**Background**

A regional grid operator feeds towns and factories from outdoor substations where a 110 kV line ends. Each needs an oil-immersed power transformer that brings 110 kV down to 10.5 kV and holds the lower voltage steady as load changes. The maker is a transformer works: plate welding and coil winding. It builds 60 a year. A dedicated press tool is open only to a piece needed in the thousands.

**Goals**

- 20 MVA, three-phase, 50 Hz; 110 kV star with neutral brought out, 10.5 kV delta, clock number 11.
- Regulate by at least ±9 % under load, in steps of 1.5 % or less, each done within 6 s.
- Total losses at full load: 125 kW or less. Top oil: 60 K or less above the air.
- Short-circuit impedance 9.5 to 12.5 %; survive a terminal short circuit for 2 s.
- Gas from an internal fault must raise an alarm, and a violent fault must trip the station's breakers.
- Core and windings can be bared on site with an 8 t crane.
- Tap position read, and taps changed by hand, 1.0 to 1.9 m above the foundation.

**Constraints**

- Outdoors, −25 to +40 °C.
- HV line terminals: 480 kV impulse, 200 kV power frequency. Creepage 20 mm per kV of highest voltage (123 kV and 12 kV).
- Bay 6.0 m long, 5.0 m deep, 5.8 m high, terminals included. On the low-voltage side a walkway stays free: below 2.5 m, nothing further than 1.25 m from the foundation's centreline.
- Mass with oil: 52 t or less; lifted complete by four slings or four jacks.
- Filled under full vacuum.
- Foundation: two strips 280 mm wide, 1860 mm between centres, each with M24 anchors 1680 mm apart.
- Line connectors: four 14.3 mm holes at 44.45 mm.
- Station supplies: 400 V three-phase, 220 V DC.

The designer's answer:

## What 20 MVA asks of iron and copper

The line currents are 105 A at 110 kV and 1100 A at 10.5 kV; a delta phase carries 635 A. I choose 62.5 V a turn, so the LV winding has 10 500 / 62.5 = 168 turns. The HV phase needs 63.5 kV: 912 fixed turns and 104 of the 208 tap turns.

The core is stepped to a 500 mm circle. Its 178 460 mm² at 96 % steel leave 0.171 m², and 62.5 / (4.44 × 50 × 0.1713) = 1.64 T. Conductors of 232 mm² (LV) and 44 mm² (HV) run at 2.7 and 2.4 A/mm². Their resistance costs about 80 kW; with stray and core losses I expect 108 kW in all.

Core steel comes to about 13.5 t and copper to 5.5 t. The 13.8 m³ of oil add 12 t.

## Main choices

| Question | Chosen | Alternative | Why it loses |
|---|---|---|---|
| Baring the windings | Bell lifted off a low trough | Open tank with a lid | Core and copper alone are 19 t, for an 8 t crane; the bell is about 5.5 t |
| Walls under vacuum | 8 mm plate with channels every 540 | Plain plate | Even clamped at both ends of its 2.5 m it needs 37 mm at 235 MPa: 5.7 t for two sides |
| Cooling surface | One bank on the HV side, with fans | Banks on both sides | Even half a bank with the same neck ends 1.8 m from the centreline; the walkway allows 1.25 m |
| Tap changing | One selector switch at the star point | Switching at the line end | Three phases at line voltage could not share one vessel |
| Tap drive | Cabinet on the wall, shafts to the roof | Motor on the tap changer's head | The head's top is 2.73 m up |
| Conservator | Across the left end, on posts | Along the rear | It would lie over the LV terminals |

## A thin wall under full vacuum

One stiffener carries 0.101 MPa over 540 × 2499 mm. As a simple beam it sees 42.6 kN·m. A folded channel 200 × 110 × 10, with its strip of wall, has a section modulus of 226 cm³, so the stress is 189 MPa. S355 suits it.

The left end wall has the widest bay, 602 mm between a rib and the corner. Taken as a clamped strip, away from the manhole, it reaches 0.101 × 602² / 12 / 10.7 = 285 MPa. It too is S355. The right end wall's 150 × 20 ribs, each with 496 mm of wall, see 39.1 kN·m and 288 MPa; S355 that thick yields at 345, and this is the smallest margin here.

Five front stiffeners double as oil ducts to the radiators, which therefore hang at the same 540 pitch. The roof steps down from 3080 to 2600 mm over the tap changer. The joint has 120 M16 bolts into a tapped rim; a 6 mm stop limits its 8 mm gasket to a quarter's squeeze.

## Heat on one side only

Five radiators of 22 panels, each 480 × 2100, give 222 m². If the panels took all 108 kW they would shed 487 W/m²; the tank takes a little of that. Two fans, swept diameter 846 mm, stand at the ends of the bank. One blows between the panels and the other draws.

The oil swells by 0.00075 × 13.55 m³ × 125 K = 1.27 m³ between −25 and 100 °C. The conservator's main room holds about 2.1 m³. Its floor, at 3970 mm, lies above the turret joints at about 3470.

## Switching 812 volts a step

Thirteen turns make a step of 812 V, or 1.28 %. Seventeen contacts 20° apart fill 320° of the vessel, and the dip tube uses the gap. Each phase's moving main contact runs between two transition contacts with 4 ohm resistors, which limit the current while two taps are bridged.

A 396 rpm motor makes 33 turns a step, in 5.0 s. It must not set the switching speed, so it winds a spring from 990 to 1740 N over 30 mm: 41 J. Past dead centre the spring throws a Geneva crank, and an oil dashpot brakes it. The switching oil has its own vessel and its own conservator compartment.

The same motor shaft turns the dial's gears in the cabinet. The dial sits 1.32 m up and the hand crank's opening 1.65 m.

## Bringing 110 kV out and gas up

The HV porcelain is 1065 mm long with 21 sheds, for 2850 mm of creepage. Heads 190 mm across at 1115 pitch leave 925 mm of air. IEC 60071-2, interpolated, asks 960 for 480 kV, so the pitch must grow to 1150. A spring in each HV head presses the stack with 45 kN, so heat cannot slacken it.

Fillers in the turrets end the oil rooms at the crown of the gas pipes, so gas runs on to a relay in a pipe that rises at 1.5°. The LV bushings stand on a stainless lid; magnetic steel would close a ring round each phase.

## Pieces, materials, processes

| Family | Material | Process, and what it asks |
|---|---|---|
| Bell walls, stiffeners | S355 | Cut; channels folded at 20 mm inside radius |
| Trough, deck, roof, rim | S235 | Cut and welded; roof bent twice; rim tapped after welding |
| Radiator sheets | DC01, 1 mm | Pressed: 13 200 a year justify a tool; one shape makes both halves |
| Conservator | S235, 5 mm | Shells rolled, dished head spun |
| Core | Grain-oriented steel, 0.27 mm | Cut with mitres, stacked in six widths |
| Windings | Papered copper | Wound on pressboard cylinders |
| Lead supports | Densified wood | Sawn and routed |
| Bushings | Porcelain, A356, 6061 | Fired with ground ends; cast; turned |
| Tap changer | GRP, CuCr1Zr, 42CrMo4 | Tube tapped for screwed contacts; gear parts turned and milled |
| Impellers | A356 | Cast; 120 a year |

Bought: motors, gear boxes, valves, gas and surge relays, relief valve, gauges, breather, current transformers, switchgear and screws.

## Building it

1. Weld trough, bell, conservator and radiators; tap, leak-test and paint.
2. Stack the lower yoke and limbs, clamp them, and lower the nested windings.
3. Lace the top yoke, press the windings, rest the tap changer's vessel on its cradle, connect the leads and dry.
4. Set this in the trough; lower and bolt the bell.
5. Draw the vessel up to its head; fit rotor, gear and bushings.
6. Add conservator, pipes, drive, radiators and fans; wire, fill under vacuum and test.

## Against the brief

- **Rating and connection:** voltage ratio and connection met, 1016 / 168 = 63.5 / 10.5 = 6.05, with a to y, b to z and c to x for clock number 11; 20 MVA to be tested with the oil temperature.
- **Regulation:** range, step and time met, ±10.2 % in 1.28 % steps of 5.0 s, for ±9 %, 1.5 % and 6 s; switching under load to be tested.
- **Losses, oil temperature:** to be tested; 108 kW expected.
- **Impedance:** to be tested; estimated at 10.9 %.
- **Short circuit:** to be tested. About 25 A/mm² for 2 s heats the copper by some 8 K; the windings' stresses under its forces must be worked out before release.
- **Impulse and power frequency:** to be tested, once the HV pitch is widened.
- **Creepage:** met; 23 mm/kV HV, about 40 LV, against 20.
- **Gas alarm and trip:** contacts fitted on the gas and surge relays and the relief valve; to be tested.
- **Site crane:** met by estimate, 5.5 t of 8. Radiators, conservator and bushings come off first, and the tap changer's vessel is let down on its cradle.
- **Hand operation:** met; 1.32 and 1.65 m, between 1.0 and 1.9.
- **Bay:** met; 5.30 × 4.37 × 5.16 m in 6.0 × 5.0 × 5.8.
- **Walkway:** met; the jacking brackets end at 1.10 m, inside 1.25.
- **Mass:** met by estimate, 46.5 t of 52.
- **Lifting:** to be tested. An equal share is 114 kN, which puts 114 000 × 130 / 169 600 = 87 MPa in a trunnion's foot; the one-sided bank loads some points more. Each point's share, from the centre of gravity, and the jacking brackets' stress are still to be calculated before release.
- **Vacuum:** walls and stiffeners calculated above; the whole tank to be tested.
- **Foundation, connectors, supplies:** met; skids 280 wide at 1860, 28 mm holes for M24 at 1680; four 14.25 mm holes at 44.45; motors for 400 V, protection contacts on 220 V DC.
- **Outdoor service:** to be tested.

One compromise remains. A fixed tap contact seals against the main oil, so changing one means lowering that oil. Besides the points left open above, the small conservator compartment ends in an open flange, which lets damp air reach the switching oil. Its breather and line aren't in the model yet; they must be drawn, then fitted on site.

design.py (build123d, millimetres) builds the pieces and their assembly, and ends with product, the parts list, where each made piece names the folder of its shop programs. Its other words: bodies: what moves as one, the first standing still; joins: how the copies of a body hold; joints: a tree, each at 0 in the pose drawn; stops: copies that meet at the end of a range; couples: gears, screws, belts and cables; followers: pushed along until they touch; springs: their two ends; cables: drawn only; order: each copy with the way it comes from, and how far; show: about six seconds of the product at work; yearly: how many are made in a year; spec: the ratings, loads, sizes and flows of such a product; drives: what moves each axis; tools: tool points with their payload; fills: oil, gas, sand, potting or vacuum in a vessel, not drawn. Part 1 of 8:

FILE: design.py
"""Three-phase oil-immersed power transformer, 20 MVA, 110/10.5 kV, YNd11, ONAN/ONAF, with on-load tap changer."""

from math import acos, atan, cos, degrees, hypot, pi, radians, sin, sqrt, tan
from types import SimpleNamespace as Sizes

from build123d import *


# Lower tank; a name ending in _X or _Y that belongs to a symmetric piece is its half size
BASE_X, BASE_Y, BASE_H, BASE_LEG, BASE_T = 1925, 420, 130, 60, 8
SKID_XS, SKID_W, SKID_Y, SKID_T = (-890, 970), 280, 900, 12
ANCHOR_Y, ANCHOR_D = 840, 28
JACK_Y, JACK_KNEE_Z, JACK_Z, JACK_H, JACK_DEPTH = 1100, 285, 382, 100, 150
FLOOR_T = 20
FLOOR_Z = BASE_H + FLOOR_T
TROUGH_X, TROUGH_Y, TROUGH_T = 1815, 400, 10
DECK_Z, DECK_T = 440, 15
DECK_TAB, DECK_TAB_XS = (60, 45), (-1230, -240)
GUSSET_XS, GUSSET_T, GUSSET_NOSE = (-1800, -1420, -355, 40, 435, 1460, 1800), 12, 45
GUSSET_HORN, SCALLOP_D = 85, 60
RIM_X, RIM_Y, RIM_Z, RIM_T, RIM_CORNER = 2205, 925, 515, 20, 120
RIM_BOLT_X, RIM_BOLT_Y, RIM_CORNER_BOLT = 2170, 890, (2150, 840)
SIDE_BOLTS, SIDE_PITCH, END_BOLTS, END_PITCH = 45, 94, 13, 120
STOP_W, STOP_T, STOP_INSET, RIM_GASKET_T, RIM_GASKET_W, RIM_GASKET_INSET = 12, 6, 9, 8, 25, 65
GASKET_T, GASKET_GAP = 4, 3  # flat gaskets, free and squeezed
GASKET_W = 12  # of one that lies in a recess, whose rim is its stop
EARTH_Y, EARTH_Z, EARTH_L = 900, 280, 95
DRAIN_X, DRAIN_Y, DRAIN_Z, DRAIN_TILT = 2215, -280, 245, 45

# Bell
TANK_X, TANK_Y, WALL = 2070, 750, 8
BELL_Z = RIM_Z + 2 * RIM_T + STOP_T
STEP_X, LOW_Z, HIGH_Z = -1180, 2580, 3060  # inner faces of the stepped roof
ROOF_T, ROOF_Y, ROOF_BEND, EAVE = 20, 880, 40, 30
LOW_TOP, HIGH_TOP = LOW_Z + ROOF_T, HIGH_Z + ROOF_T
SHELF_X, SHELF_Y, SHELF_NOSE, SHELF_DROP = -2620, 620, 95, 380
BAY, RIB_W, RIB_H, RIB_T = 540, 200, 110, 10
RIB_XS = [-1580 + BAY * k for k in range(7)]
RIB_Y = TANK_Y + RIB_H
BELT_Z, BELT_W, BELT_H, BELT_T = 2705, 110, 70, 8
STEP_TIE, STEP_TIE_Z = (RIB_XS[1] - RIB_W / 2 - STEP_X, RIB_H - 3 * RIB_T, ROOF_T), LOW_TOP + ROOF_BEND
LUG_XS, LUG_PAD = (RIB_XS[1] + BAY / 2, RIB_XS[5] + BAY / 2), (180, HIGH_Z - BELT_Z - BELT_W / 2, 30)
LUG_Z = HIGH_Z - LUG_PAD[1] / 2
TRUNNION_D, TRUNNION_FOOT, TRUNNION_NECK, TRUNNION_LIP, SLING_W = 120, 20, 80, 15, 50
PIPE_LUG, PIPE_LUG_X, PIPE_LUG_ZS = (50, 50, 8), -2035, (1755, 2405)
END_RIB_T, END_RIB_FOOT, END_RIB_TAPER = 20, 70, 400
LEFT_RIBS, RIGHT_RIBS = Sizes(ys=(-130, 200), depth=120, top=LOW_Z), Sizes(ys=(-250, 250), depth=150, top=HIGH_Z)
ROOF_RIB_H, ROOF_RIB_KNEE, ROOF_RIB_XS = 160, (90, 200), (RIB_XS[3] - (RIB_W - RIB_T) / 2, RIB_XS[5] + (RIB_W - RIB_T) / 2)
MANHOLE_Y, MANHOLE_Z, MANHOLE_OUT = -400, 1110, 115
LADDER_YS, LADDER_OUT, LADDER_Z, LADDER_H, STILE_W, STILE_T = (0, 400), 185, 655, 1880, 40, 10
RUNG_ZS, RUNG_D = [340 + 300 * k for k in range(5)], 20
PLATE_X, PLATE_Z = -2190, 2395
THERMOMETER_X, THERMOMETER_Z, THERMOMETER_PAD, THERMOMETER_EARS = -1310, 2268, 20, [(-70, -130), (70, -130)]
POCKET_AT, POCKET_D, POCKET_BORE, POCKET_DEPTH = (-1050, -200), 30, 18, 105
SAMPLER_X, SAMPLER_Z = 1930, 745
RELIEF_AT, RELIEF_H, RELIEF_WALL, RELIEF_RIBS = (-745, 0), 170, 8, 18
TRAY_W, TRAY_H, TRAY_T = 60, 50, 2
LOW_TRAY = Sizes(x=(-1930, -1270), y=-740, z=LOW_TOP, foot=40, feet=2, pitch=400)
HIGH_TRAY = Sizes(x=(-1170, 2000), y=-785, z=HIGH_TOP, foot=20, feet=3, pitch=1400)

# Pipes (outside, wall) and round flanges
DN25, DN50, DN80 = (33.7, 3.2), (60.3, 4), (88.9, 4)
SMALL_BEND, LARGE_BEND, OIL_PORT = 70, 135, 80
SLIP = 0.3  # a hole is this much over the pipe or boss that is welded into it
HOLE_25, HOLE_50, HOLE_80 = (round(pipe[0] + SLIP, 1) for pipe in (DN25, DN50, DN80))
FLANGE_25 = Sizes(d=115, bore=DN25[0], t=15, circle=85, bolts=4, m=12, start=45)
FLANGE_50 = Sizes(d=140, bore=DN50[0], t=15, circle=110, bolts=4, m=12, start=45)
MANHOLE = Sizes(d=490, bore=400, t=20, circle=450, bolts=12, m=16, start=15, recess=426)
BIG_END = Sizes(d=1040, bore=940, t=20, circle=1000, bolts=20, m=12, start=0, recess=976)
SMALL_END = Sizes(d=640, bore=560, t=20, circle=600, bolts=16, m=12, start=0, recess=580)
TURRET = Sizes(d=460, bore=380, t=20, circle=420, bolts=8, m=16, start=22.5, recess=398)
NEUTRAL_SEAT = Sizes(d=250, bore=140, t=25, circle=210, bolts=6, m=12, start=0, recess=180)
LV_SEAT = Sizes(d=215, bore=110, circle=180, bolts=6, m=12, start=30)  # tank hole of a 12 kV 1250 A bushing, EN 50180
RELIEF_SEAT = Sizes(d=260, bore=168, t=20, circle=230, bolts=6, m=12, start=0, recess=200)
HEAD_SEAT = Sizes(d=640, bore=520, t=25, circle=590, bolts=12, m=12, start=6, recess=560)
COVER_T = 12
CLEARANCE = {6: 6.6, 8: 9, 10: 11, 12: 13.5, 16: 18, 20: 22, 24: 26}
HEXAGON = {6: (10, 4), 8: (13, 5.3), 10: (16, 6.4), 12: (18, 7.5), 16: (24, 10), 20: (30, 12.5), 24: (36, 15), 30: (46, 18.7)}
NUT_H = {6: 5.2, 10: 8.4, 24: 21.5, 30: 15}  # M30 is a thin nut

# Radiators: DN80 headers, flanges 150 square with four holes on 160
PANEL_W, PANEL_H, PANEL_CORNER, PANEL_GABLE, PANEL_PITCH = 480, 2100, 45, 15, 45
SHEET_T, SEAM_W, PILLOW, PILLOW_SLOPE = 1, 12, 4.5, 65
FLUTES, FLUTE_PITCH, FLUTE_W, FLUTE_L = 6, 65, 30, 1970
HEADER_ZS, HEADER_NECK, HEADER_NOSE = (900, 3000), 410, 20
RADIATOR_Z, HEADER_RISE = sum(HEADER_ZS) / 2, (HEADER_ZS[1] - HEADER_ZS[0]) / 2
RADIATOR_XS, PANELS = RIB_XS[2:], 22  # 220 m2, which shed 420 W/m2 with the fans at full load
PANEL_OUTS = [HEADER_NECK + PANEL_PITCH * k for k in range(PANELS)]  # from the flange's face
HEADER_L, PACK_Y = PANEL_OUTS[-1] + HEADER_NOSE, (PANELS - 1) * PANEL_PITCH / 2
SQUARE, SQUARE_CIRCLE, SQUARE_T, SEAT_T, WAFER_T, VALVE_THREAD_L = 150, 160, 20, 25, 40, 28
CAP_D, CAP_L, CAP_BORE, CAP_FLOOR, PLUG_AT = 100, 30, 70, 8, 12
BRACE_RISE, BRACE_T, BRACE_BEND = 340, 15, 30
PACK_X = PANEL_W / 2 + 0.1  # the braces stand a weld gap off the panels
HEADER_SLOT = (8, 12)  # wide and deep

# Fans
FAN_Z, DRUM_D, DRUM_L, DRUM_T, DRUM_FLANGE_T = 2095, 870, 205, 3, 5
FAN_EAR, FAN_RAIL_W, FAN_RAIL_T, FAN_RAIL_OUT = (9 * PANEL_PITCH, 220), 50, 20, 15  # the rails stand between the panels
SPIDER_AT, SPIDER_T, IMPELLER_AT, IMPELLER_D, HUB_L, BLADES = 100, 8, 30, 850, 60, 4
FAN_MOTOR_D, FAN_MOTOR_L, FAN_SHAFT_D, FAN_MOTOR_CIRCLE, FAN_SPIGOT_D = 225, 275, 28, 130, 110  # IEC 100, B14
FAN_SHAFT_L, FAN_FACE_AT = 60, SPIDER_AT + SPIDER_T  # IEC 60072: the shaft's shoulder lies in the plane of the flange's face
KEY, KEYWAY_DEPTH, HUB_D = (8, 3, 45), 3.3, 130  # parallel key DIN 6885: wide, proud of the shaft and long
HUB_NOSE_D, HUB_RECESS_D, HUB_GRIP = 60, 56, FAN_SHAFT_L + 1
GUARD_D, GUARD_RISE, GUARD_PITCH, GUARD_SCREW_AT, GUARD_ANGLE = 790, 42, 14, 190, 45
GUARD_EYE = 118  # the innermost wire lies close round the motor's fins
DRUM_BAND_W, DRUM_BAND_T, INNER_GUARD_T = 24, 6, 4

# Conservator
CONSERVATOR_X, CONSERVATOR_Z, SHELL_YS, SHELL_T = -2390, 4435, (-1050, 1880), 5
DISH_DEPTH, DISH_KNUCKLE, SMALL_SHELL_L = 200, 180, 205
POST_W, POST_DEPTH, POST_T, POST_Y, POST_TOP = 450, 140, 8, 835, 3690
POST_PLATE, SADDLE_PLATE_T, POST_BOLT, POST_BOLTS = (460, 150, 15), 20, 20, [(-150, 20), (150, 20)]  # the bolts stand 40 outside the shelf gussets
SMALL_FLOAT_ARM, FLOAT_ARM = 200, 400
GAUGE_THREAD, BREATHER_THREAD, BREATHER_THREAD_L = (36, 1.5), (33.25, 2.309), 30  # M36 and G1
NOZZLE_D, NOZZLE_L, MAIN_NOZZLE_Y, SMALL_NOZZLE_Y = 42, 65, -1000, -1345
VENT_OFFSET, VENT_ZS = -180, (4085, 4610)
BREATHER_Y, BREATHER_ZS, FILLER_Y, EYE_YS = 1000, (3300, 4860), 400, (-300, 1100)
FEED_Z, UNION_Z = 4260, 3850  # tap changer oil pipe
RELAY_Y, RELAY_FOOT_X, RELAY_Z, RELAY_SLOPE = -580, -1060, 3300, 1.5
RELAY_PIPE_L, BELLOWS_L, RELAY_L, SPOOL_L = 480, 140, 185, 255  # along the relay pipe, from the bend over the roof
BELLOWS_AT = RELAY_PIPE_L + GASKET_GAP
RELAY_AT = BELLOWS_AT + BELLOWS_L + GASKET_GAP
SPOOL_AT = RELAY_AT + RELAY_L + GASKET_GAP
SHUT_OFF_AT = SPOOL_AT + SPOOL_L
GAS_FLANGE_X, GAS_BRANCH_L = -925, 205
GAS_ENTRY = 150  # from a turret's axis to the ends of its gas pipes
GAS_CEILING = RELAY_Z + 13  # the oil rooms of turrets and LV box end just under the crown of the gas pipes' bore
VALVE_25 = Sizes(flange=FLANGE_25, bore=25, length=120, belly=58, reach=110, wheel=110, lift=27)
VALVE_50 = Sizes(flange=FLANGE_50, bore=50, length=170, belly=84, reach=135, wheel=120, lift=51)
SUCTION = Sizes(flange=FLANGE_25, bore=25, length=130, belly=58, reach=170, wheel=180, lift=27)
SUCTION_AT = (-2005, -450, 2750)  # its outlet looks out between the posts
STEM_PITCH = 3

# Bushings
HV_XS, HV_Y, TURRET_H, TURRET_T, HV_HOLE = [-375 + 1115 * k for k in range(3)], -500, 385, 6, 200
CT_BOX_Z, CT_BOX_NECK, CT_BOX_HOLE = 3315, 20, NOZZLE_D + 0.25
CT_H, CT_BOLTS = 140, [(0, -140), (0, 140)]
FILLER, FILLER_NOTCHES = (365, 161, HIGH_TOP + TURRET_H + GASKET_GAP - GAS_CEILING), [(36, 6), (46, 26)]  # a notch's width and depth, over a pipe and over the terminal box's neck
NEUTRAL_AT = (-978, 380)  # over 950 of air from the first HV head, for 480 kV of impulse
# A head spring's outside, wire, fitted and free length: with 45 and 19 kN they keep the porcelains seated under 1 kN across the terminal
HV_SPRING, NEUTRAL_SPRING = (130, 26, 167, 200), (100, 18, 122, 152)
HV = Sizes(seat=TURRET, neck=160, sleeve=380, body=1065, sheds=11, shed_d=272, trunk=175, tail=300, head_d=190, head=265, cap=25, spring=HV_SPRING)
NEUTRAL = Sizes(seat=NEUTRAL_SEAT, neck=130, sleeve=100, body=780, sheds=10, shed_d=230, trunk=140, tail=180, head_d=175, head=220, cap=20, spring=NEUTRAL_SPRING)
SHED_RIM, SHED_RIM_R, SHED_STEP, SHED_DROOP = 11, 12, 13, 16
TAIL_END, TUBE_NECK_D, PORCELAIN_T, HEAD_WALL, HEAD_HOLE = (100, 66), 48, 22.5, 12, 56
BUSHING_FLANGE_T, TUBE_D, TUBE_WALL, HEAD_FLOOR, SHIELD_H, GLASS_AT = 20, 50, 6, 20, 60, 85
PLUG_M, BLEED_AT = 12, (0, 180)  # screws that vent a turret and fill a bushing
JACK_SCREW, JACK_INSET, PRESSURE_PLATE_T, PRESSURE_HUB = (16, 70), 30, 25, (62, 25)  # the jack screws go down to their heads, and the spring takes up the scatter of their length
SHIELD_DEPTH, SHIELD_RING_Z, SHIELD_THREAD, SHIELD_RELIEF = 52, -43, (-GASKET_GAP, -30), 4.15
TUBE_PILOT, TUBE_TIP, TUBE_THREAD_L, LEAD_IN = (45, 20), (46, 18), (34, 45), (1, 2.5)  # a lead-in for an O-ring is so high and so long
TUBE_PITCH, STEM_THREAD_PITCH, GLASS_THREAD, TEST_TAP_THREAD, SPOT_FACE = 1.5, 2, (27, 1.5), (24, 1.5), (40, 3.5)
PORCELAIN_SEAL_W, LEAD_BOLT, LEAD_STUD_L, LEAD_SOCKET, LEAD_PIN, LEAD_PIN_DROP = 8, (37.5, 115), 26, (11.5, 45), (8, 45), 11
LID_T, LID_SPIGOT, LID_GAP, LID_LAND, LID_THREAD_L, LID_RELIEF, THREAD_RELIEF_D = 12, 20, 5, 4, 23, 4.15, TUBE_D + 0.5
TEST_TAP_DROP, CORD, CORD_GROOVE = 70, 3, (2.4, 4.15)  # the O-rings and their grooves, deep and wide
SOCKET_H, SOCKET_DEPTH, PAD, NEMA_PITCH, NEMA_HOLE = 50, 35, (80, 12, 100), 44.45, 14.25
HV_SOCKET = Sizes(h=82, depth=75, top=170, sleeve=45, groove=16, screw=8, gap=2)  # heights from its mouth, and its gap over the lid
LOCK_SCREW = (8, 16)
LV_XS, LV_Y, LV_BOX, LV_LID_T = [210 + 380 * k for k in range(3)], 450, (1060, 260, 250), 25
LV_COLLAR, LV_CLAMP_LIP, LV_CLAMP_BORES, LV_CLAMP_SLIT = (140, 23), 12, (112, 148), 4
LV_THREAD_L, LV_SEAL_D, LV_SEAL_RECESS = 18, 50, 60
DISC_SPRING = (63, 31, 3.5, 3.9)  # DIN 2093 A 63: outside, bore, thick and fitted height; free it is 4.9 high. It presses with 14 kN, and with 10 kN at 80 K more
HAND_HOLE, HAND_RECESS, HAND_COVER = (820, 130, 30), (848, 158, 44), (920, 220, 20)  # wide, high and corner
HAND_FRAME_T, HAND_BOLTS = 20, [(x, y) for x in range(-440, 441, 176) for y in (-94, 94)]
LV_TAIL_D, LV_TAIL, LV_BODY, LV_CAP_H, STEM_D = 100, 70, 300, 38, 30
STEM_HEAD, STEM_KEY, FLAG = (56, 24), (40, 8), (14, 110)  # the head's diameter and height, the width and depth of its key, the flag's thickness and length
STEM_SEAT = STEM_KEY[1] - LV_TAIL
STEM_ZS, LV_NUT_Z = (STEM_SEAT - STEM_HEAD[1] - FLAG[1], 387), LV_BODY + LV_CAP_H + DISC_SPRING[3]

# Core and windings
LIMB_PITCH, CORE_X, CORE_SHEET = 1080, 380, 0.27
LIMB_XS = [CORE_X + LIMB_PITCH * k for k in (-1, 0, 1)]
PACKETS = [(480, 70), (450, 108), (410, 143), (360, 173), (300, 200), (220, 224)]  # sheet width, half depth of the stack
YOKE_H, CORE_Y = PACKETS[0][0], PACKETS[-1][1]
FOOT, FOOT_PAD_T, FOOT_BOLT_Y = (160, 760, 30), 10, 345
PIN_D, PIN_H, PIN_Y, PIN_HOLE, PIN_SLOT = 60, 65, 180, 62, 14
CORE_Z, WINDOW_H = FLOOR_Z + FOOT[2] + FOOT_PAD_T, 1670
SILL_Z, LINTEL_Z = CORE_Z + YOKE_H, CORE_Z + YOKE_H + WINDOW_H
YOKE_ZS = (SILL_Z - YOKE_H / 2, LINTEL_Z + YOKE_H / 2)
LIMB_H = YOKE_ZS[1] - YOKE_ZS[0]
TIE_W, TIE_T, TIE_END, TIE_PIN_D, TIE_HOLE = 90, 20, 50, 40, 41
BAND_T, LIMB_BAND_W, YOKE_BAND_W, BAND_GROOVE = 2, WINDOW_H - 30, 25, (30, 2.5)
CLAMP_X, CLAMP_Y, CLAMP_T, CLAMP_BEND, CLAMP_LEG, UPPER_CLAMP_H = LIMB_PITCH + 325, CORE_Y + TIE_T, 20, 60, 136, 360
YOKE_ROD_X, YOKE_ROD_L = LIMB_PITCH + 280, 560
BRIDGE_T, BRIDGE_BACK, BRIDGE_LEG, BRIDGE_TOE, BRIDGE_GAP, BRIDGE_SCREW_Z = 40, 140, 125, 35, 15, 100
HORN, HORN_Y, FORK, FORK_PLAY, FORK_LEAD_IN = (100, 60), 210, (220, 85, 60), 5, 15
PRESS_RING, END_RING_H, COIL_H, TAP_H, NESTING_GAP = (1050, 510, 80), 90, 1300, 1260, 2
COIL_Z = SILL_Z + PRESS_RING[2] + END_RING_H
LINE_Z, LINE_HOLE, LINE_LEAD_D, LV_LEAD_WAY, LV_LEAD_BEND = COIL_Z + COIL_H / 2, 50, 32, 30, 60
LV_START_ANGLES, LV_END_ANGLE = (60, 60, 120), 90
PRESS_Z = COIL_Z + COIL_H + END_RING_H + PRESS_RING[2]
# At 62.5 V a turn and 1.64 T: LV 168 turns of 232 mm2; HV 912 turns and 16 tap sections of 13 turns, all of 44 mm2.
# HV and tap winding are each two mirrored halves in parallel, so that a fault thrusts a winding with 35 kN at most on any tap. The line enters at mid-height, and both
# ends lie at the star point. Of the 200 kV test, 99 kV stand across the 40 to the tap winding; three barriers part the main gap into ducts of 10, at 4.4 kV/mm.
FORMER_R, LV_R, HV_R, TAP_R = (255, 260), (270, 325), (377, 452), (492, 522)
BARRIER_RS, TAP_CYLINDER_RS = [(335, 338), (348, 351), (361, 367)], [(462, 465), (476, 482)]
VOLTS_A_TURN, STICKS, STICK_W, SPACER_W, DISC_DUCT = 62.5, 12, 20, 40, 5
LV_COIL = Sizes(r=LV_R, h=COIL_H, gap=0, discs=42, turns=168, wire=(20, 2.9), strands=4, paths=1, amps=635)
HV_COIL = Sizes(r=HV_R, h=COIL_H, gap=0, discs=64, turns=912, wire=(13, 1.7), strands=1, paths=2, amps=105)
TAP_COIL = Sizes(r=TAP_R, h=TAP_H, gap=655, discs=32, turns=208, wire=(13, 1.7), strands=1, paths=2, amps=117)
STAY, STAY_X, OIL_GROOVE = (160, 130), 700, (60, 45)
OIL_GROOVE_ANGLES = [360 * k / STICKS for k in range(1, STICKS)]
SHOE, SCREW_X, SCREW_Y, PRESSURE_SCREW = (500, 60, 15), 200, 340, (20, 60)  # four screws press a limb's windings with 170 kN, 2.5 MPa on the spacers
BAR, BAR_ZS, BAR_CLEAT_XS, BAR_CLEAT_BOLTS = (2400, 60, 10), (2450, 2540, 2630), (CORE_X - 780, CORE_X + 780), (2495, 2585)
CLEAT_GRIP, CLEAT_SOCKET_D, CLEAT_SCREW, CLEAT_PILOT = 32, 25, (12, 80), (8.5, 65)
CLEAT_XS, CLEAT_T, LANE_Y, LEAD_D, LEAD_PITCH = (CORE_X - LIMB_PITCH / 2, CORE_X + LIMB_PITCH / 2), 40, 590, 12, 24
CLEAT_YS, CLEAT_FOOT_H = (SCREW_Y - 35, LANE_Y - 50, LANE_Y + 40), 100  # toe, waist and back
PHASE_BARRIER_H, PHASE_BARRIER_T, PHASE_BARRIER_GROOVE = 1400, 5, 12
LEAD_RAIL_D, LEAD_RAIL_ZS, LANE_ZS, COMB_X, COMB_W = 35, (840, 2010), (1850, 1240, 1000), -1100, 80
LV_LEAD_D, LV_LANE_Y, LEAD_BEAM_ZS, LEAD_BEAM_YS, CORNER_RELIEF_D = 26, LANE_Y + 80, (1450, 2100), (LANE_Y + 10, LANE_Y + 115), 16

# Tap changer: a selector switch of 17 positions at the star point
SELECTOR_X, VESSEL_D, VESSEL_T, VESSEL_H = -1640, 420, 20, 1500
HEAD_Z, HEAD_H, HEAD_COVER_T, PORT_Z = LOW_TOP + HEAD_SEAT.t, 85, 20, 2670
HEAD_TOP = HEAD_Z + HEAD_H + HEAD_COVER_T
HEAD_SOCKET, HEAD_LEDGE, HEAD_SKIRT, COVER_SPIGOT = (20, 20), 16, (510, 70), (HEAD_SEAT.bore - 0.3, 504, 5)
COLLAR_D, COLLAR_T, COLLAR_RIM, COLLAR_LIP, COLLAR_LAP, COLLAR_GROOVE = 560, 30, 10, 30, 50, (454, 488)
COLLAR_SCREWS, COLLAR_SOCKET = Sizes(circle=430, bolts=6, m=10, start=30), (18, 12)
COLLAR_Z = HEAD_Z - HEAD_SKIRT[1]
VESSEL_Z, CRADLE_H, CRADLE_LIFT = COLLAR_Z - COLLAR_LIP - VESSEL_H, 80, 10
SUCTION_ANGLE, SUCTION_SOCKET, DIP_BEND, DIP_BEND_R, DIP_TUBE, DIP_GAP, DIP_PLUG = 240, 32, (20, 2), 40, (24, 1.95), 35, 25
COLLECTOR_GAP = DIP_TUBE[0] + 4
STEPS, STEP_ANGLE, TURNS_A_STEP = 8, 20, 33  # steps to each side of the middle tap
TAP_ANGLES = [STEP_ANGLE * k for k in range(-STEPS, STEPS + 1)]
PHASE_ZS, COLLECTOR_Z, CONTACT_R, CONTACT_L, CONTACT_D, STUD_D = (1850, 1600, 1350), 1150, 175, 70, 32, 16
NEUTRAL_BARREL, LUG_THREAD = (11.5, 28), (8, 22)  # a crimp barrel for 70 mm2, DIN 46235; the tapped hole for a tap lead's lug
CONTACT_HEAD_H, CONTACT_SEAT_D, STUD_PITCH, STUD_UNDERCUT = 12.5, 24, 2, (13, 3.15)
# A moving contact has 4 of wipe. The transition contacts bridge two taps for 3.6 degrees when new, and for 1.1 after 3 of wear on pin and stud together.
FINGER_ANGLES, FINGER_D, FINGER_L, FINGER_SPRING_L, CARRIER_T, WIPE = (0, -6.7, 6.7), 10, 34, 35, 40, 4
FINGER_SPRING = (9.4, 1.4, FINGER_SPRING_L, 45)  # outside, wire, fitted and free length: 46 N new, 33 N worn
FINGER_COLLAR, FINGER_PILOT, POCKET_W, POCKET_FLOOR, SPRING_SEAT, STOP_SLOT = (14, 4), (6, 2), 10.2, -7.5, 2, (6, 15.2)
CARRIER_NOSE, FINGER_STOP = CONTACT_R - 10, CONTACT_R - FINGER_L + FINGER_COLLAR[1] + WIPE
CONTACT_RAMP = (7.5, 5)  # long and high
STAR_BAR_R, STAR_BAR_D, RESISTOR_ATS = 70, 12, [(90, -42), (90, 42)]
ROTOR_D, ROTOR_BORE, ROTOR_ZS, JOURNAL_D, JOURNAL_FLAT = 80, 60, (1080, 2500), 40, 17
BEARING, BEARING_RACE, BEARING_BOSS_D, BEARING_RELIEF = (30, 55, 13), (38, 42.5, 7), 90, (48, 3)  # 6006
BEARING_SEAT, BEARING_LEAD_IN, BEARING_FLOAT = BEARING[1], 1.5, 0.5  # H7, so that cover and rotor lift off; the rotor tube is trimmed to the measured depth
BEARING_ZS = (VESSEL_Z + 2, HEAD_TOP - HEAD_COVER_T - 25)
GENEVA_Z, GENEVA_T, GENEVA_CENTRES, GENEVA_PIN, GENEVA_SLOT, GENEVA_LOCK = 2520, 14.8, 150, 10, 11.5, 17  # the wheel is ground from 15 plate
PULLER_HOLES, CRANK_WEB, ECCENTRIC_COLLAR = [(0, -50), (0, 50)], Sizes(d=72, z=17, t=12), (72, 5)
GENEVA_BORE = JOURNAL_D - 0.03
CRANK_R, GENEVA_R = GENEVA_CENTRES * sin(radians(STEP_ANGLE / 2)), GENEVA_CENTRES * cos(radians(STEP_ANGLE / 2))

# Spring store. The worm's dog turns the eccentric to its dead centre while the Geneva wheel stays locked; the spring then throws eccentric and crank through the other
# half turn, in which the wheel steps. 30 mm from 990 to 1740 N store 41 J, of which 60 N m at the selector take 21. An oil dashpot on the plunger burns the rest and keeps
# the main contact open for 31 to 52 ms; the last 5 J swing back into the spring, within the 60 degrees that the worm's narrow dog leaves free.
# Winding takes 25 N m. Driven past an end tap, the Geneva pin stops in a blind slot, the dog's pin shears at 110 N m, and the selector stays on its tap.
STORE_Z, STORE_ANGLE, THROW, STORE_BEARING = 2675, 35, 15, (60, 95, 18)  # 6012
DOG_D, DOG_H, DOG_PLAY, DOG_ROOT_R, DOG_PIN_D, CRANK_PIN_D, CRANK_H, RUNNING_FIT, DOWEL_FIT = 40, 8, 0.5, 0.5, 4, 6, 60, 0.06, 0.03
DOG_ANGLE, DRIVE_DOG_ANGLE, BLIND_SLOT = 90, 30, 10
ECCENTRIC_Z, ECCENTRIC_BAR, HUB_ROOT_R = GENEVA_Z + CRANK_H + DOG_PLAY, 105, 0.8
ECCENTRIC_SEAT = [STORE_Z - ECCENTRIC_Z + side * STORE_BEARING[2] / 2 for side in (-1, 1)]
CRANK_PIN_Z, DOG_Z, DOG_COLLAR = GENEVA_Z + 45, STORE_Z + STORE_BEARING[2] / 2 + DOG_H + DOG_PLAY, 16
STORE_SPRING, PLUNGER_D, PLUNGER_HEAD = (54, 7, 130, 170), 20, (56, 12)  # the spring's outside, wire, fitted and free length
PLUNGER_AT = STORE_BEARING[1] / 2 - THROW
GUIDE_AT, GUIDE, GUIDE_BOLT = PLUNGER_AT + PLUNGER_HEAD[1] + STORE_SPRING[2], (50, 80, 59), 27
DASHPOT, PISTON_T, PISTON_GAP, ORIFICE_D = (40, 50), 12, 3, 3.4
SURGE_X, SURGE_L = -2050, 130
SHAFT_SEAL, COVER_EYES, COVER_BLEED_AT, BURST_AT, BURST_THREAD = (40, 7), [(-200, 60), (200, 60)], (130, 180), (0, 150), (100, 2)

# Motor drive and shafts
SHAFT_X, SHAFT_Y, SHAFT_Z, SHAFT_TUBE, STUB_D = -1715, -1090, 2790, (32, 3), 25
COUPLING_D, COUPLING_L, COUPLING_GRIP, CROSS_PIN_D = 55, 70, 40, 8
COUPLING_LAND, COUPLING_FLARE, COUPLING_FLOAT, COUPLING_SLOT = (25.2, 6), 28, 3, 8.2
BEVEL_SIZE, BEVEL_FOOT_Z, BEVEL_BOLT = 115, 2660, 45
BEVEL_STUB, WORM_STUB = 230, 140  # with its pins out the cross shaft slides 120 up the bevel box's stub, off the worm's and clear of the tap changer's cover
THRUST_D, THRUST_SPAN, THRUST_ROOM = 36, (46, 54), (45.9, 54.1)
WORM_OFFSET, WORM_FOOT_T, WORM_BOLTS = SELECTOR_X - SHAFT_X, 14, [(x, y) for x in (-125, 90) for y in (-50, 50)]
CABINET_X, CABINET_Y, CABINET_Z, BRACKET_T = -1650, -RIB_Y - 60, 1395, 10
CABINET_W, CABINET_H, CABINET_D, CABINET_T, CABINET_CORNER = 530, 710, 330, 3, 27
DOOR_GAP, DOOR_D, DOOR_SEAL_T, DOOR_SWING = 4, 33, 6, 205
DOOR_AT = CABINET_D + DOOR_GAP + DOOR_D  # from the cabinet's back
HINGE_RISE, HINGE_OUT, CATCH_OUT = 195, 10, 16
CATCH_BOLTS = (-71, -54)  # behind the door's face
WINDOW_AT, WINDOW, DIAL_AT, LABEL_AT, CRANK_CAP_AT = (-93, -39), (196, 255), (-115, -71), (-102, 254), (173, 255)
CABINET_BOLTS = [(x, y) for x in (-200, 200) for y in (-300, 300)]
DRIVE_AT = (SHAFT_X - CABINET_X, CABINET_Y - SHAFT_Y)  # across, and from the cabinet's back
DRIVE_L, DRIVE_STUB, DRIVE_FLANGE = 360, 60, Sizes(d=160, bore=70, circle=130, bolts=4, m=8, start=45)
LAY_L, LAY_DROP = CRANK_CAP_AT[0] - DRIVE_AT[0], CABINET_H / 2 - CABINET_T - GASKET_GAP - CRANK_CAP_AT[1]  # from the motor's flange to the hand crank's axis
LAY_D, MITRE, MITRE_ROOM, MITRE_CASE = 16, (14, 23), 48, 60  # a mitre gear's front and back from its apex
HAND_SHAFT_L, HAND_SQUARE = 175, (12, 25)  # DIN 79 square for the crank
RAIL_ATS, RAIL_L, MODULE = [(135, 170), (135, 10), (135, -150), (-80, -280)], 210, 45
DEVICES = {"Isolator": (MODULE, 84, 70, 3, 38), "Motor breaker": (MODULE, 90, 78, 3, 26), "Contactor": (MODULE, 78, 86, 3), "Terminal strip": (4 * MODULE, 70, 65, 30),
           "Cabinet heater": (MODULE, 70, 60, 2), "Control supply": (105, 90, 92, 4), "Tap switch": (MODULE, 80, 72, 3, 30)}  # wide, high, deep, poles, knob
GLAND_ATS, GLAND = [(-55 - 80 * k, 215) for k in range(3)], Sizes(m=50, across=55, bore=38, nut=60)  # for the fans', the sensors' and the station's cables
CABLE_HOLE_AT, CABLE_HOLE = (RIB_XS[0], -775), (130, 40)
EARTH_STUD, EARTH_WASHER, BACK_STUD_AT, DOOR_STUD_X = (6, 16), (11, 6.4, 0.7), (-225, -230), -170

# Control gear behind the dial, placed across, up and from the cabinet's back
# A worm on the motor's shaft turns the step cam once a step; a second worm beside that cam turns the hand and the limit cam as far as the selector.
GEAR_MODULE, PRESSURE_ANGLE, BACKLASH, WORM_D, WORM_L, WORM_CHAMFER, WHEEL_W = 1.5, 20, 0.25, 24, 25, 3.5, 10
WORM_LEAD, LEAD_ANGLE, DEDENDUM = pi * GEAR_MODULE, degrees(atan(GEAR_MODULE / WORM_D)), 1.25 * GEAR_MODULE
WORM_ROOT_W = WORM_LEAD / 2 - 2 * DEDENDUM * tan(radians(PRESSURE_ANGLE))
STEP_TEETH, POSITION_TEETH = TURNS_A_STEP, 360 // STEP_ANGLE
STEP_SHAFT_AT = (DIAL_AT[1] - (WORM_D + GEAR_MODULE * POSITION_TEETH) / 2, DRIVE_AT[1] - (WORM_D + GEAR_MODULE * STEP_TEETH) / 2)
GEAR_SHAFT_D, GEAR_BORE, GEAR_HUB_D, GEAR_HUB_L, GEAR_PIN_D, BUSH, END_PLAY = 12, 12.02, 20, 14, 4, (14, 10), 0.3
STEP_CAM_D, STEP_CAM_W, STEP_CAM_TRACK, CAM_LIFT = 30, 17, 15, 3.5
LIMIT_CAM_D, LIMIT_CAM_W, LIMIT_CAM_AT, LOBE_R, LIMIT_OFFSET = 80, 8, 220, 10, 17
SWITCH, SWITCH_THREAD, SWITCH_NECK, SWITCH_HOLE, SWITCH_NUT = (49, 17.5, 24), (12, 1), 22, 12.5, (17, 4)
SWITCH_REACH, SWITCH_STROKE, SWITCH_ROD_D, ROLLER_D, SWITCH_POLE = 42, 4.5, 8, 10, 18
FRAME_X, FRAME_W, FRAME_T, FRAME_BEND, FRAME_TOP, FRAME_NOTCH = -90, 160, 6, 10, -45, (-70, 260)
FRAME_BOTTOM = STEP_SHAFT_AT[0] - STEP_CAM_D / 2 + CAM_LIFT - SWITCH_REACH
FRAME_BOLTS, WORM_HATCH, STEP_BRACKET = [(FRAME_X + x, -65) for x in (-60, 60)], 30, (140, 70, 30)
FRAME_PAD = (150, 25, 15)
DIAL_T, DIAL_SCALE_R, DIAL_TICK, HAND_T, HAND_BORE = 2, 42, (9, 1.5, 0.4), 3, 6
FRAME_FRONT, HAND_AT = CABINET_D - DIAL_T, CABINET_D + 1
COUNTER_AT, COUNTER, LAMP_AT, LAMP_THREAD, LAMP_HOLE = (-27, -123), (38, 16), (-53, 52), (22, 1.5), 22.5
DOOR_SWITCH_AT, DOOR_SWITCH_TAB = (227, -250), (55, 40)
LOOM_AT = (-215, 110)

UP, DOWN, LEFT, RIGHT, FRONT, BACK = (0, 0, 1), (0, 0, -1), (-1, 0, 0), (1, 0, 0), (0, -1, 0), (0, 1, 0)
CUT = Mode.SUBTRACT
SIDES = (-1, 1)


# ---------------------------------------------------------------- features, used inside BuildPart

def both(half):
    return (-half, half)


def polar(r, angle):
    return (r * cos(radians(angle)), r * sin(radians(angle)))


def circle_of(d, count, start=0):
    return [polar(d / 2, start + 360 * k / count) for k in range(count)]


def bolt_circle(flange):
    return circle_of(flange.circle, flange.bolts, flange.start)


def row(count, pitch):
    return [pitch * (k - (count - 1) / 2) for k in range(count)]


def oblong(w, h, r=0, at=(0, 0)):
    return [(at[0] + i * w / 2, at[1] + j * h / 2, r) for i, j in ((-1, -1), (1, -1), (1, 1), (-1, 1))]


def u_section(w, h, t, r=0):
    """A channel with its toes on v = 0 and its back at v = h; r is the inside radius of a folded one."""
    a, outer = w / 2, r + t if r else 0
    return [(-a, 0), (t - a, 0), (t - a, h - t, r), (a - t, h - t, r), (a - t, 0), (a, 0), (a, h, outer), (-a, h, outer)]


def outline(corners, plane=Plane.XY):
    """A sketch through corners (u, v) or (u, v, radius)."""
    points, arcs = [Vector(c[:2]) for c in corners], []
    for corner, before, p, after in zip(corners, points[-1:] + points, points, points[1:] + points):
        if r := sum(corner[2:]):
            a, b = (before - p).normalized(), (after - p).normalized()
            sine, cosine = (a - b).length / 2, (a + b).length / 2
            arcs.append((p + a * (r * cosine / sine), p + (a + b).normalized() * (r / sine - r), p + b * (r * cosine / sine)))
        else:
            arcs.append((p,))
    lines = [Edge.make_line(a[-1], b[0]) for a, b in zip(arcs, arcs[1:] + arcs) if (a[-1] - b[0]).length > 1e-6]
    with BuildSketch(plane) as sketch:
        make_face(lines + [Edge.make_three_point_arc(*arc) for arc in arcs if len(arc) == 3])
    return sketch.sketch


def prism(corners, span, plane=Plane.XY, mode=Mode.ADD):
    extrude(outline(corners, plane.offset(span[0])), span[1] - span[0], dir=plane.z_dir, mode=mode)


def turned(corners, mode=Mode.ADD):
    """Revolves corners (r, z) about z."""
    revolve(outline(corners, Plane.XZ), Axis.Z, mode=mode)


def block(x, y, z, mode=Mode.ADD):
    with Locations(tuple(sum(span) / 2 for span in (x, y, z))):
        Box(*(abs(span[1] - span[0]) for span in (x, y, z)), mode=mode)


def boss(d, span, at=((0, 0),), axis="z", mode=Mode.ADD):
    """Cylinders over a span of the axis; at gives the two other coordinates in the order x, y, z."""
    k = "xyz".index(axis)
    with Locations(*[(*p[:k], sum(span) / 2, *p[k:]) for p in at]):
        Cylinder(d / 2, abs(span[1] - span[0]), rotation=((0, 90, 0), (90, 0, 0), (0, 0, 0))[k], mode=mode)


def bore(d, span, at=((0, 0),), axis="z"):
    boss(d, span, at, axis, CUT)


def hexagon(across, span):
    prism(circle_of(across / cos(radians(30)), 6), span)


# ---------------------------------------------------------------- families of plain pieces

def plate(corners, t, *holes):
    """A flat piece on z = 0; each of holes is (diameter, places)."""
    with BuildPart() as part:
        prism(corners, (0, t))
        for d, places in holes:
            bore(d, (0, t), places)
    return part.part


def flat(w, h, t, *holes):
    return plate(oblong(w, h), t, *holes)


def ring(d, inside, h, *holes):
    with BuildPart() as part:
        boss(d, (0, h))
        if inside:
            bore(inside, (0, h))
        for hole, places in holes:
            bore(hole, (0, h), places)
    return part.part


def tube(size, length):
    return ring(size[0], size[0] - 2 * size[1], length)


def lathed(corners):
    with BuildPart() as part:
        turned(corners)
    return part.part


def bent_tube(size, radius, points):
    with BuildPart() as part:
        with BuildLine() as path:
            FilletPolyline(*points, radius=radius)
        with BuildSketch(Plane(points[0], z_dir=Vector(points[1]) - Vector(points[0]))):
            Circle(size[0] / 2)
            Circle(size[0] / 2 - size[1], mode=CUT)
        sweep(path=path.wire())
    return part.part


def frame(w, h, r, width, t):
    with BuildPart() as part:
        with BuildSketch():
            RectangleRounded(w, h, r)
            RectangleRounded(w - 2 * width, h - 2 * width, max(r - width, 3), mode=CUT)
        extrude(amount=t)
    return part.part


def tapped_flange(f):
    return ring(f.d, f.bore + SLIP, f.t, (f.m, bolt_circle(f)))


def drilled_flange(f, inside, t):
    return ring(f.d, inside, t, (CLEARANCE[f.m], bolt_circle(f)))


def gasket(f):
    return drilled_flange(f, f.bore, GASKET_T)


def recessed_flange(f):
    """Its bolts draw the cover down on the rim round the gasket."""
    with BuildPart() as part:
        add(tapped_flange(f))
        bore(f.recess, (f.t - GASKET_GAP, f.t))
    return part.part


def recessed_gasket(f):
    return ring(f.recess, max(f.bore, f.recess - 2 * GASKET_W), GASKET_T)


def make_bolt(m, length):
    """ISO 4017."""
    with BuildPart() as part:
        hexagon(HEXAGON[m][0], (0, HEXAGON[m][1]))
        boss(m, (-length, 0))
    return part.part


def make_socket_screw(m, length):
    """ISO 4762."""
    with BuildPart() as part:
        boss(1.5 * m, (0, m))
        boss(m, (-length, 0))
        prism(circle_of((m - 2) / cos(radians(30)), 6), (m / 2, m), mode=CUT)
    return part.part


def make_nut(m):
    """ISO 4032."""
    with BuildPart() as part:
        hexagon(HEXAGON[m][0], (0, NUT_H[m]))
        bore(m, (0, NUT_H[m]))
    return part.part


def make_toothed_washer(d, inside, t):
    """DIN 6797 A, pressed flat."""
    with BuildPart() as part:
        add(ring(d, inside, t))
        with PolarLocations(d / 2, 8):
            Box((d - inside) / 2, d / 6, 2 * t, mode=CUT)
    return part.part


def make_spring_pin(d, length):
    """ISO 8752, squeezed to its hole."""
    with BuildPart() as part:
        add(tube((d, d / 5), length))
        block((0, d), both(d / 20), (0, length), CUT)
    return part.part


# ---------------------------------------------------------------- lower tank

BASE_SPANS = [(-BASE_X, SKID_XS[0] - SKID_W / 2), (SKID_XS[0] + SKID_W / 2, SKID_XS[1] - SKID_W / 2), (SKID_XS[1] + SKID_W / 2, BASE_X)]
SIDE_HOLES = [(x, 0) for x in row(SIDE_BOLTS, SIDE_PITCH)] + [(s * RIM_CORNER_BOLT[0], RIM_CORNER_BOLT[1] - RIM_BOLT_Y) for s in SIDES]
END_HOLES = [(0, y) for y in row(END_BOLTS, END_PITCH)]
TROUGH_H, SKIRT_H = DECK_Z - FLOOR_Z, RIM_Z - DECK_Z - DECK_T
PIN_ATS = [(LIMB_XS[0], PIN_Y), (LIMB_XS[2], -PIN_Y)]


def make_skid_web():
    """One side of a skid; it cradles the trough and rises into the jacking brackets."""
    relief = [(RIM_BOLT_Y + 20, RIM_Z), (RIM_BOLT_Y + 20, RIM_Z - 35, 10), (RIM_BOLT_Y - 20, RIM_Z - 35, 10), (RIM_BOLT_Y - 20, RIM_Z)]
    half = [(SKID_Y, 0), (SKID_Y, BASE_H), (JACK_Y, JACK_KNEE_Z), (JACK_Y, RIM_Z), *relief, (TANK_Y, RIM_Z), (TANK_Y, DECK_Z),
            (TROUGH_Y, DECK_Z), (TROUGH_Y, FLOOR_Z), (BASE_Y, FLOOR_Z), (BASE_Y, BASE_H)]
    return plate(half + [(-c[0], *c[1:]) for c in reversed(half)], SKID_T)


def make_skid_flat():
    return flat(SKID_W - 2 * SKID_T, 2 * SKID_Y, SKID_T, (ANCHOR_D, [(0, y) for y in both(ANCHOR_Y)]))


def make_jack_pad():
    return flat(SKID_W - 2 * SKID_T, JACK_DEPTH, JACK_H)


def make_base_channel(k):
    return plate(u_section(BASE_H, BASE_LEG, BASE_T), BASE_SPANS[k][1] - BASE_SPANS[k][0])


def make_left_base_channel():
    return make_base_channel(0)


def make_middle_base_channel():
    return make_base_channel(1)


def make_right_base_channel():
    return make_base_channel(2)


def make_tank_floor():
    return flat(2 * BASE_X, 2 * BASE_Y, FLOOR_T, (PIN_D + SLIP, PIN_ATS))


def make_locating_pin():
    """Stands through the floor, is welded from below, and enters a foot of the core"""
    r = PIN_D / 2
    return lathed([(0, -FLOOR_T - 10), (r, -FLOOR_T - 10), (r, FOOT[2] + 5), (r / 2, PIN_H), (0, PIN_H)])


def make_trough_side():
    return flat(2 * TROUGH_X, TROUGH_H, TROUGH_T)


def make_trough_end(drain=False):
    holes = [(HOLE_50, [(DRAIN_Y, DRAIN_Z - FLOOR_Z - TROUGH_H / 2)])] if drain else []
    return flat(2 * (TROUGH_Y - TROUGH_T), TROUGH_H, TROUGH_T, *holes)


def make_trough_drain_end():
    return make_trough_end(drain=True)


def make_deck():
    with BuildPart() as part:
        prism(oblong(2 * TANK_X, 2 * TANK_Y), (0, DECK_T))
        for x in DECK_TAB_XS:
            prism(oblong(DECK_TAB[0], 2 * DECK_TAB[1], 8, (x, -TANK_Y)), (0, DECK_T))
        block(both(TROUGH_X - TROUGH_T), both(TROUGH_Y - TROUGH_T), (0, DECK_T), CUT)
    return part.part


def make_skirt_side():
    return flat(2 * TANK_X, SKIRT_H, TROUGH_T)


def make_skirt_end():
    return flat(2 * (TANK_Y - TROUGH_T), SKIRT_H, TROUGH_T)


def make_gusset():
    reach = TANK_Y - TROUGH_Y
    return plate([(0, 0), (BASE_Y - TROUGH_Y, 0), (reach, TROUGH_H - GUSSET_NOSE), (reach, TROUGH_H), (0, TROUGH_H)], GUSSET_T)


def make_corner_gusset():
    """Its scallop lets the oil-tight seams run on round the deck's corner."""
    reach, top = hypot(TANK_X - TROUGH_X, TANK_Y - TROUGH_Y), RIM_Z - FLOOR_Z
    corners = [(0, 0), (25, 0), (reach + GUSSET_HORN, TROUGH_H - GUSSET_NOSE), (reach + GUSSET_HORN, top), (reach, top), (reach, TROUGH_H), (0, TROUGH_H)]
    return plate(corners, GUSSET_T, (SCALLOP_D, [(reach, TROUGH_H)]))


def make_rim_side(hole=16):
    """The lower tank's bars are tapped in place of loose nuts"""
    inner, outer = TANK_Y - WALL - RIM_BOLT_Y, RIM_Y - RIM_BOLT_Y
    return plate([(-RIM_X, inner), (RIM_X, inner), (RIM_X, outer, RIM_CORNER), (-RIM_X, outer, RIM_CORNER)], RIM_T, (hole, SIDE_HOLES))


def make_bell_flange_side():
    return make_rim_side(CLEARANCE[16])


def make_rim_end(hole=16):
    inner, outer, y = TANK_X - WALL - RIM_BOLT_X, RIM_X - RIM_BOLT_X, TANK_Y - WALL
    return plate([(inner, -y), (outer, -y), (outer, y), (inner, y)], RIM_T, (hole, END_HOLES))


def make_bell_flange_end():
    return make_rim_end(CLEARANCE[16])


def make_gasket_stop(half):
    """Limits the rim gasket's squeeze to a quarter"""
    return flat(2 * half, STOP_W, STOP_T)


def make_side_gasket_stop():
    return make_gasket_stop(TANK_X)


def make_end_gasket_stop():
    return make_gasket_stop(TANK_Y)


def make_rim_gasket():
    return frame(2 * (RIM_X - RIM_GASKET_INSET), 2 * (RIM_Y - RIM_GASKET_INSET), 80, RIM_GASKET_W, RIM_GASKET_T)


def make_earth_boss():
    return lathed([(0, 0), (20, 0), (20, EARTH_L - 2), (18, EARTH_L), (6, EARTH_L), (6, EARTH_L - 32), (0, EARTH_L - 32)])


def make_drain_pipe():
    return tube(DN50, DRAIN_X - TROUGH_X + TROUGH_T)


def make_drain_flange():
    return tapped_flange(FLANGE_50)


def make_drain_gasket():
    return gasket(FLANGE_50)


def make_valve_body(v):
    """A flanged gate valve along z, with its bonnet toward +x."""
    f, middle = v.flange, [(0, v.length / 2)]
    with BuildPart() as part:
        neck, belly, far = v.bore / 2 + 7, v.belly / 2, v.length - f.t
        turned([(0, 0), (f.d / 2, 0), (f.d / 2, f.t), (neck, f.t), (belly, v.length / 2 - 20, 20), (belly, v.length / 2 + 20, 20),
                (neck, far), (f.d / 2, far), (f.d / 2, v.length), (0, v.length)])
        boss(v.bore + 13, (0, v.reach - 50), middle, "x")
        boss(28, (0, v.reach - 25), middle, "x")
        bore(v.bore + 3, (-v.bore / 2 - 2, v.reach - 55), middle, "x")
        bore(12, (0, v.reach), middle, "x")
        bore(v.bore, (0, v.length))
        for span in ((0, f.t), (far, v.length)):
            bore(CLEARANCE[f.m], span, bolt_circle(f))
    return part.part


def make_valve_wheel(v):
    with BuildPart() as part:
        Torus(v.wheel / 2 - 8, 8)
        with PolarLocations(v.wheel / 4 - 4, 5):
            Box(v.wheel / 2 - 8, 12, 6)
        boss(30, both(9))
        boss(12, (-v.reach, 14))
        boss(v.bore + 2.9, (-v.reach - v.bore / 2 - 2, -v.reach + v.bore / 2 + 2))
    return part.part


# ---------------------------------------------------------------- bell

def side_wall(*holes):
    low, high = LOW_Z - BELL_Z, HIGH_Z - BELL_Z
    corners = [(-TANK_X, 0), (TANK_X, 0), (TANK_X, high), (STEP_X, high, ROOF_BEND), (STEP_X, low, ROOF_BEND + ROOF_T), (-TANK_X, low)]
    return plate(corners, WALL, *holes)


def make_front_wall():
    return side_wall((OIL_PORT, [(x, z - BELL_Z) for x in RADIATOR_XS for z in HEADER_ZS]), (NOZZLE_D + SLIP, [(SAMPLER_X, SAMPLER_Z - BELL_Z)]))


def make_rear_wall():
    return side_wall()


def make_left_wall():
    h = LOW_Z - BELL_Z
    return plate(oblong(2 * (TANK_Y - WALL), h, at=(0, h / 2)), WALL, (MANHOLE.bore + SLIP, [(MANHOLE_Y, MANHOLE_Z - BELL_Z)]))


def make_right_wall():
    h = HIGH_Z - BELL_Z
    return plate(oblong(2 * (TANK_Y - WALL), h, at=(0, h / 2)), WALL)

def make_roof():
    """One plate with two bends; its low end runs on as the conservator's shelves."""
    rise, end, outer = HIGH_Z - LOW_Z, TANK_X + EAVE, ROOF_BEND + ROOF_T
    low, high = (0, ROOF_T), (rise, rise + ROOF_T)
    with BuildPart() as part:
        prism([(SHELF_X, 0), (STEP_X, 0, outer), (STEP_X, rise, ROOF_BEND), (end, rise), (end, rise + ROOF_T),
               (STEP_X - ROOF_T, rise + ROOF_T, outer), (STEP_X - ROOF_T, ROOF_T, ROOF_BEND), (SHELF_X, ROOF_T)], both(ROOF_Y), Plane.XZ)
        prism(oblong(2 * (-SHELF_X - end), 2 * SHELF_Y, 40, (SHELF_X, 0)), low, mode=CUT)
        for x in RADIATOR_XS:
            block((x - SQUARE / 2 - 5, x + SQUARE / 2 + 5), (-ROOF_Y, -RIB_Y), high, CUT)
        bore(HEAD_SEAT.bore, low, [(SELECTOR_X, 0)])
        prism(oblong(*CABLE_HOLE, 15, CABLE_HOLE_AT), low, mode=CUT)
        bore(POST_BOLT, low, [(CONSERVATOR_X + x, s * (POST_Y - POST_DEPTH / 2 + y)) for s in SIDES for x, y in POST_BOLTS])
        bore(HV_HOLE, high, [(x, HV_Y) for x in HV_XS])
        bore(10, (rise + 5, rise + ROOF_T), [(x + u, HV_Y + v) for x in HV_XS for u, v in CT_BOLTS])
        bore(NEUTRAL_SEAT.bore, high, [NEUTRAL_AT])
        bore(RELIEF_SEAT.bore + SLIP, high, [RELIEF_AT])
        bore(OIL_PORT, high, [(RELAY_FOOT_X, RELAY_Y)])
        bore(POCKET_D + SLIP, high, [POCKET_AT])
        prism(oblong(LV_BOX[0] + SLIP, LV_BOX[1] + SLIP, 60, (LV_XS[1], LV_Y)), high, mode=CUT)
    return part.part


def make_stiffener(top=HIGH_Z, duct=False):
    """A folded channel; behind a radiator it also leads the oil from the wall to the seats."""
    with BuildPart() as part:
        prism(u_section(RIB_W, RIB_H, RIB_T, 2 * RIB_T), (0, top - BELL_Z))
        if duct:
            bore(OIL_PORT, (RIB_H - RIB_T, RIB_H), [(0, z - BELL_Z) for z in HEADER_ZS], "y")
        if top == LOW_Z:  # the cables leave it behind the cabinet, and rain at its foot
            prism(oblong(RIB_H - RIB_T, 60, 10, (0, CABINET_Z + GLAND_ATS[0][1] - BELL_Z)), both(RIB_W), Plane.YZ, CUT)
            prism(oblong(40, 40, 10), both(RIB_W), Plane.YZ, CUT)
    return part.part


def make_duct_stiffener():
    return make_stiffener(duct=True)


def make_short_stiffener():
    return make_stiffener(LOW_Z)


def make_belt_channel():
    return plate(u_section(BELT_W, BELT_H, BELT_T), BAY - RIB_W)


def make_step_tie():
    """Hands the load of the stiffener beside the roof's step to that step, past the wall"""
    return flat(*STEP_TIE)


def make_end_rib(rib=RIGHT_RIBS):
    """Stiffens an end wall from flange to roof against pressure and vacuum"""
    h = rib.top - BELL_Z
    return plate([(0, 0), (END_RIB_FOOT, 0), (rib.depth, END_RIB_TAPER, 100), (rib.depth, h - END_RIB_TAPER, 100), (END_RIB_FOOT, h - END_RIB_FOOT, 30), (EAVE, h), (0, h)], END_RIB_T)


def make_short_end_rib():
    return make_end_rib(LEFT_RIBS)


def make_roof_rib():
    """Spans the bell under the roof, with its knees opposite a stiffener's leg; its notches let gas pass to the relay"""
    y, (reach, drop) = TANK_Y - WALL, ROOF_RIB_KNEE
    half = [(y - reach, -ROOF_RIB_H, 100), (y - 15, -ROOF_RIB_H - drop), (y, -ROOF_RIB_H - drop), (y, 0)]
    return plate(half + [(-u, *rest) for u, *rest in reversed(half)], ROOF_T, (50, [(u, 0) for u in row(4, 2 * y / 3)]))


def make_trunnion_pad():
    """Spans from the belt channel to the roof, which take the sling's moment off the wall."""
    return flat(*LUG_PAD)


def make_trunnion():
    """Its cone keeps the sling outside the eave."""
    r, neck, eave = TRUNNION_D / 2, TRUNNION_NECK / 2, ROOF_Y - TANK_Y - LUG_PAD[2] + 5
    lip = eave + SLING_W
    return lathed([(0, 0), (r, 0), (r, TRUNNION_FOOT), (neck, eave, 20), (neck, lip, 6), (r, lip), (r, lip + TRUNNION_LIP, 5), (0, lip + TRUNNION_LIP)])
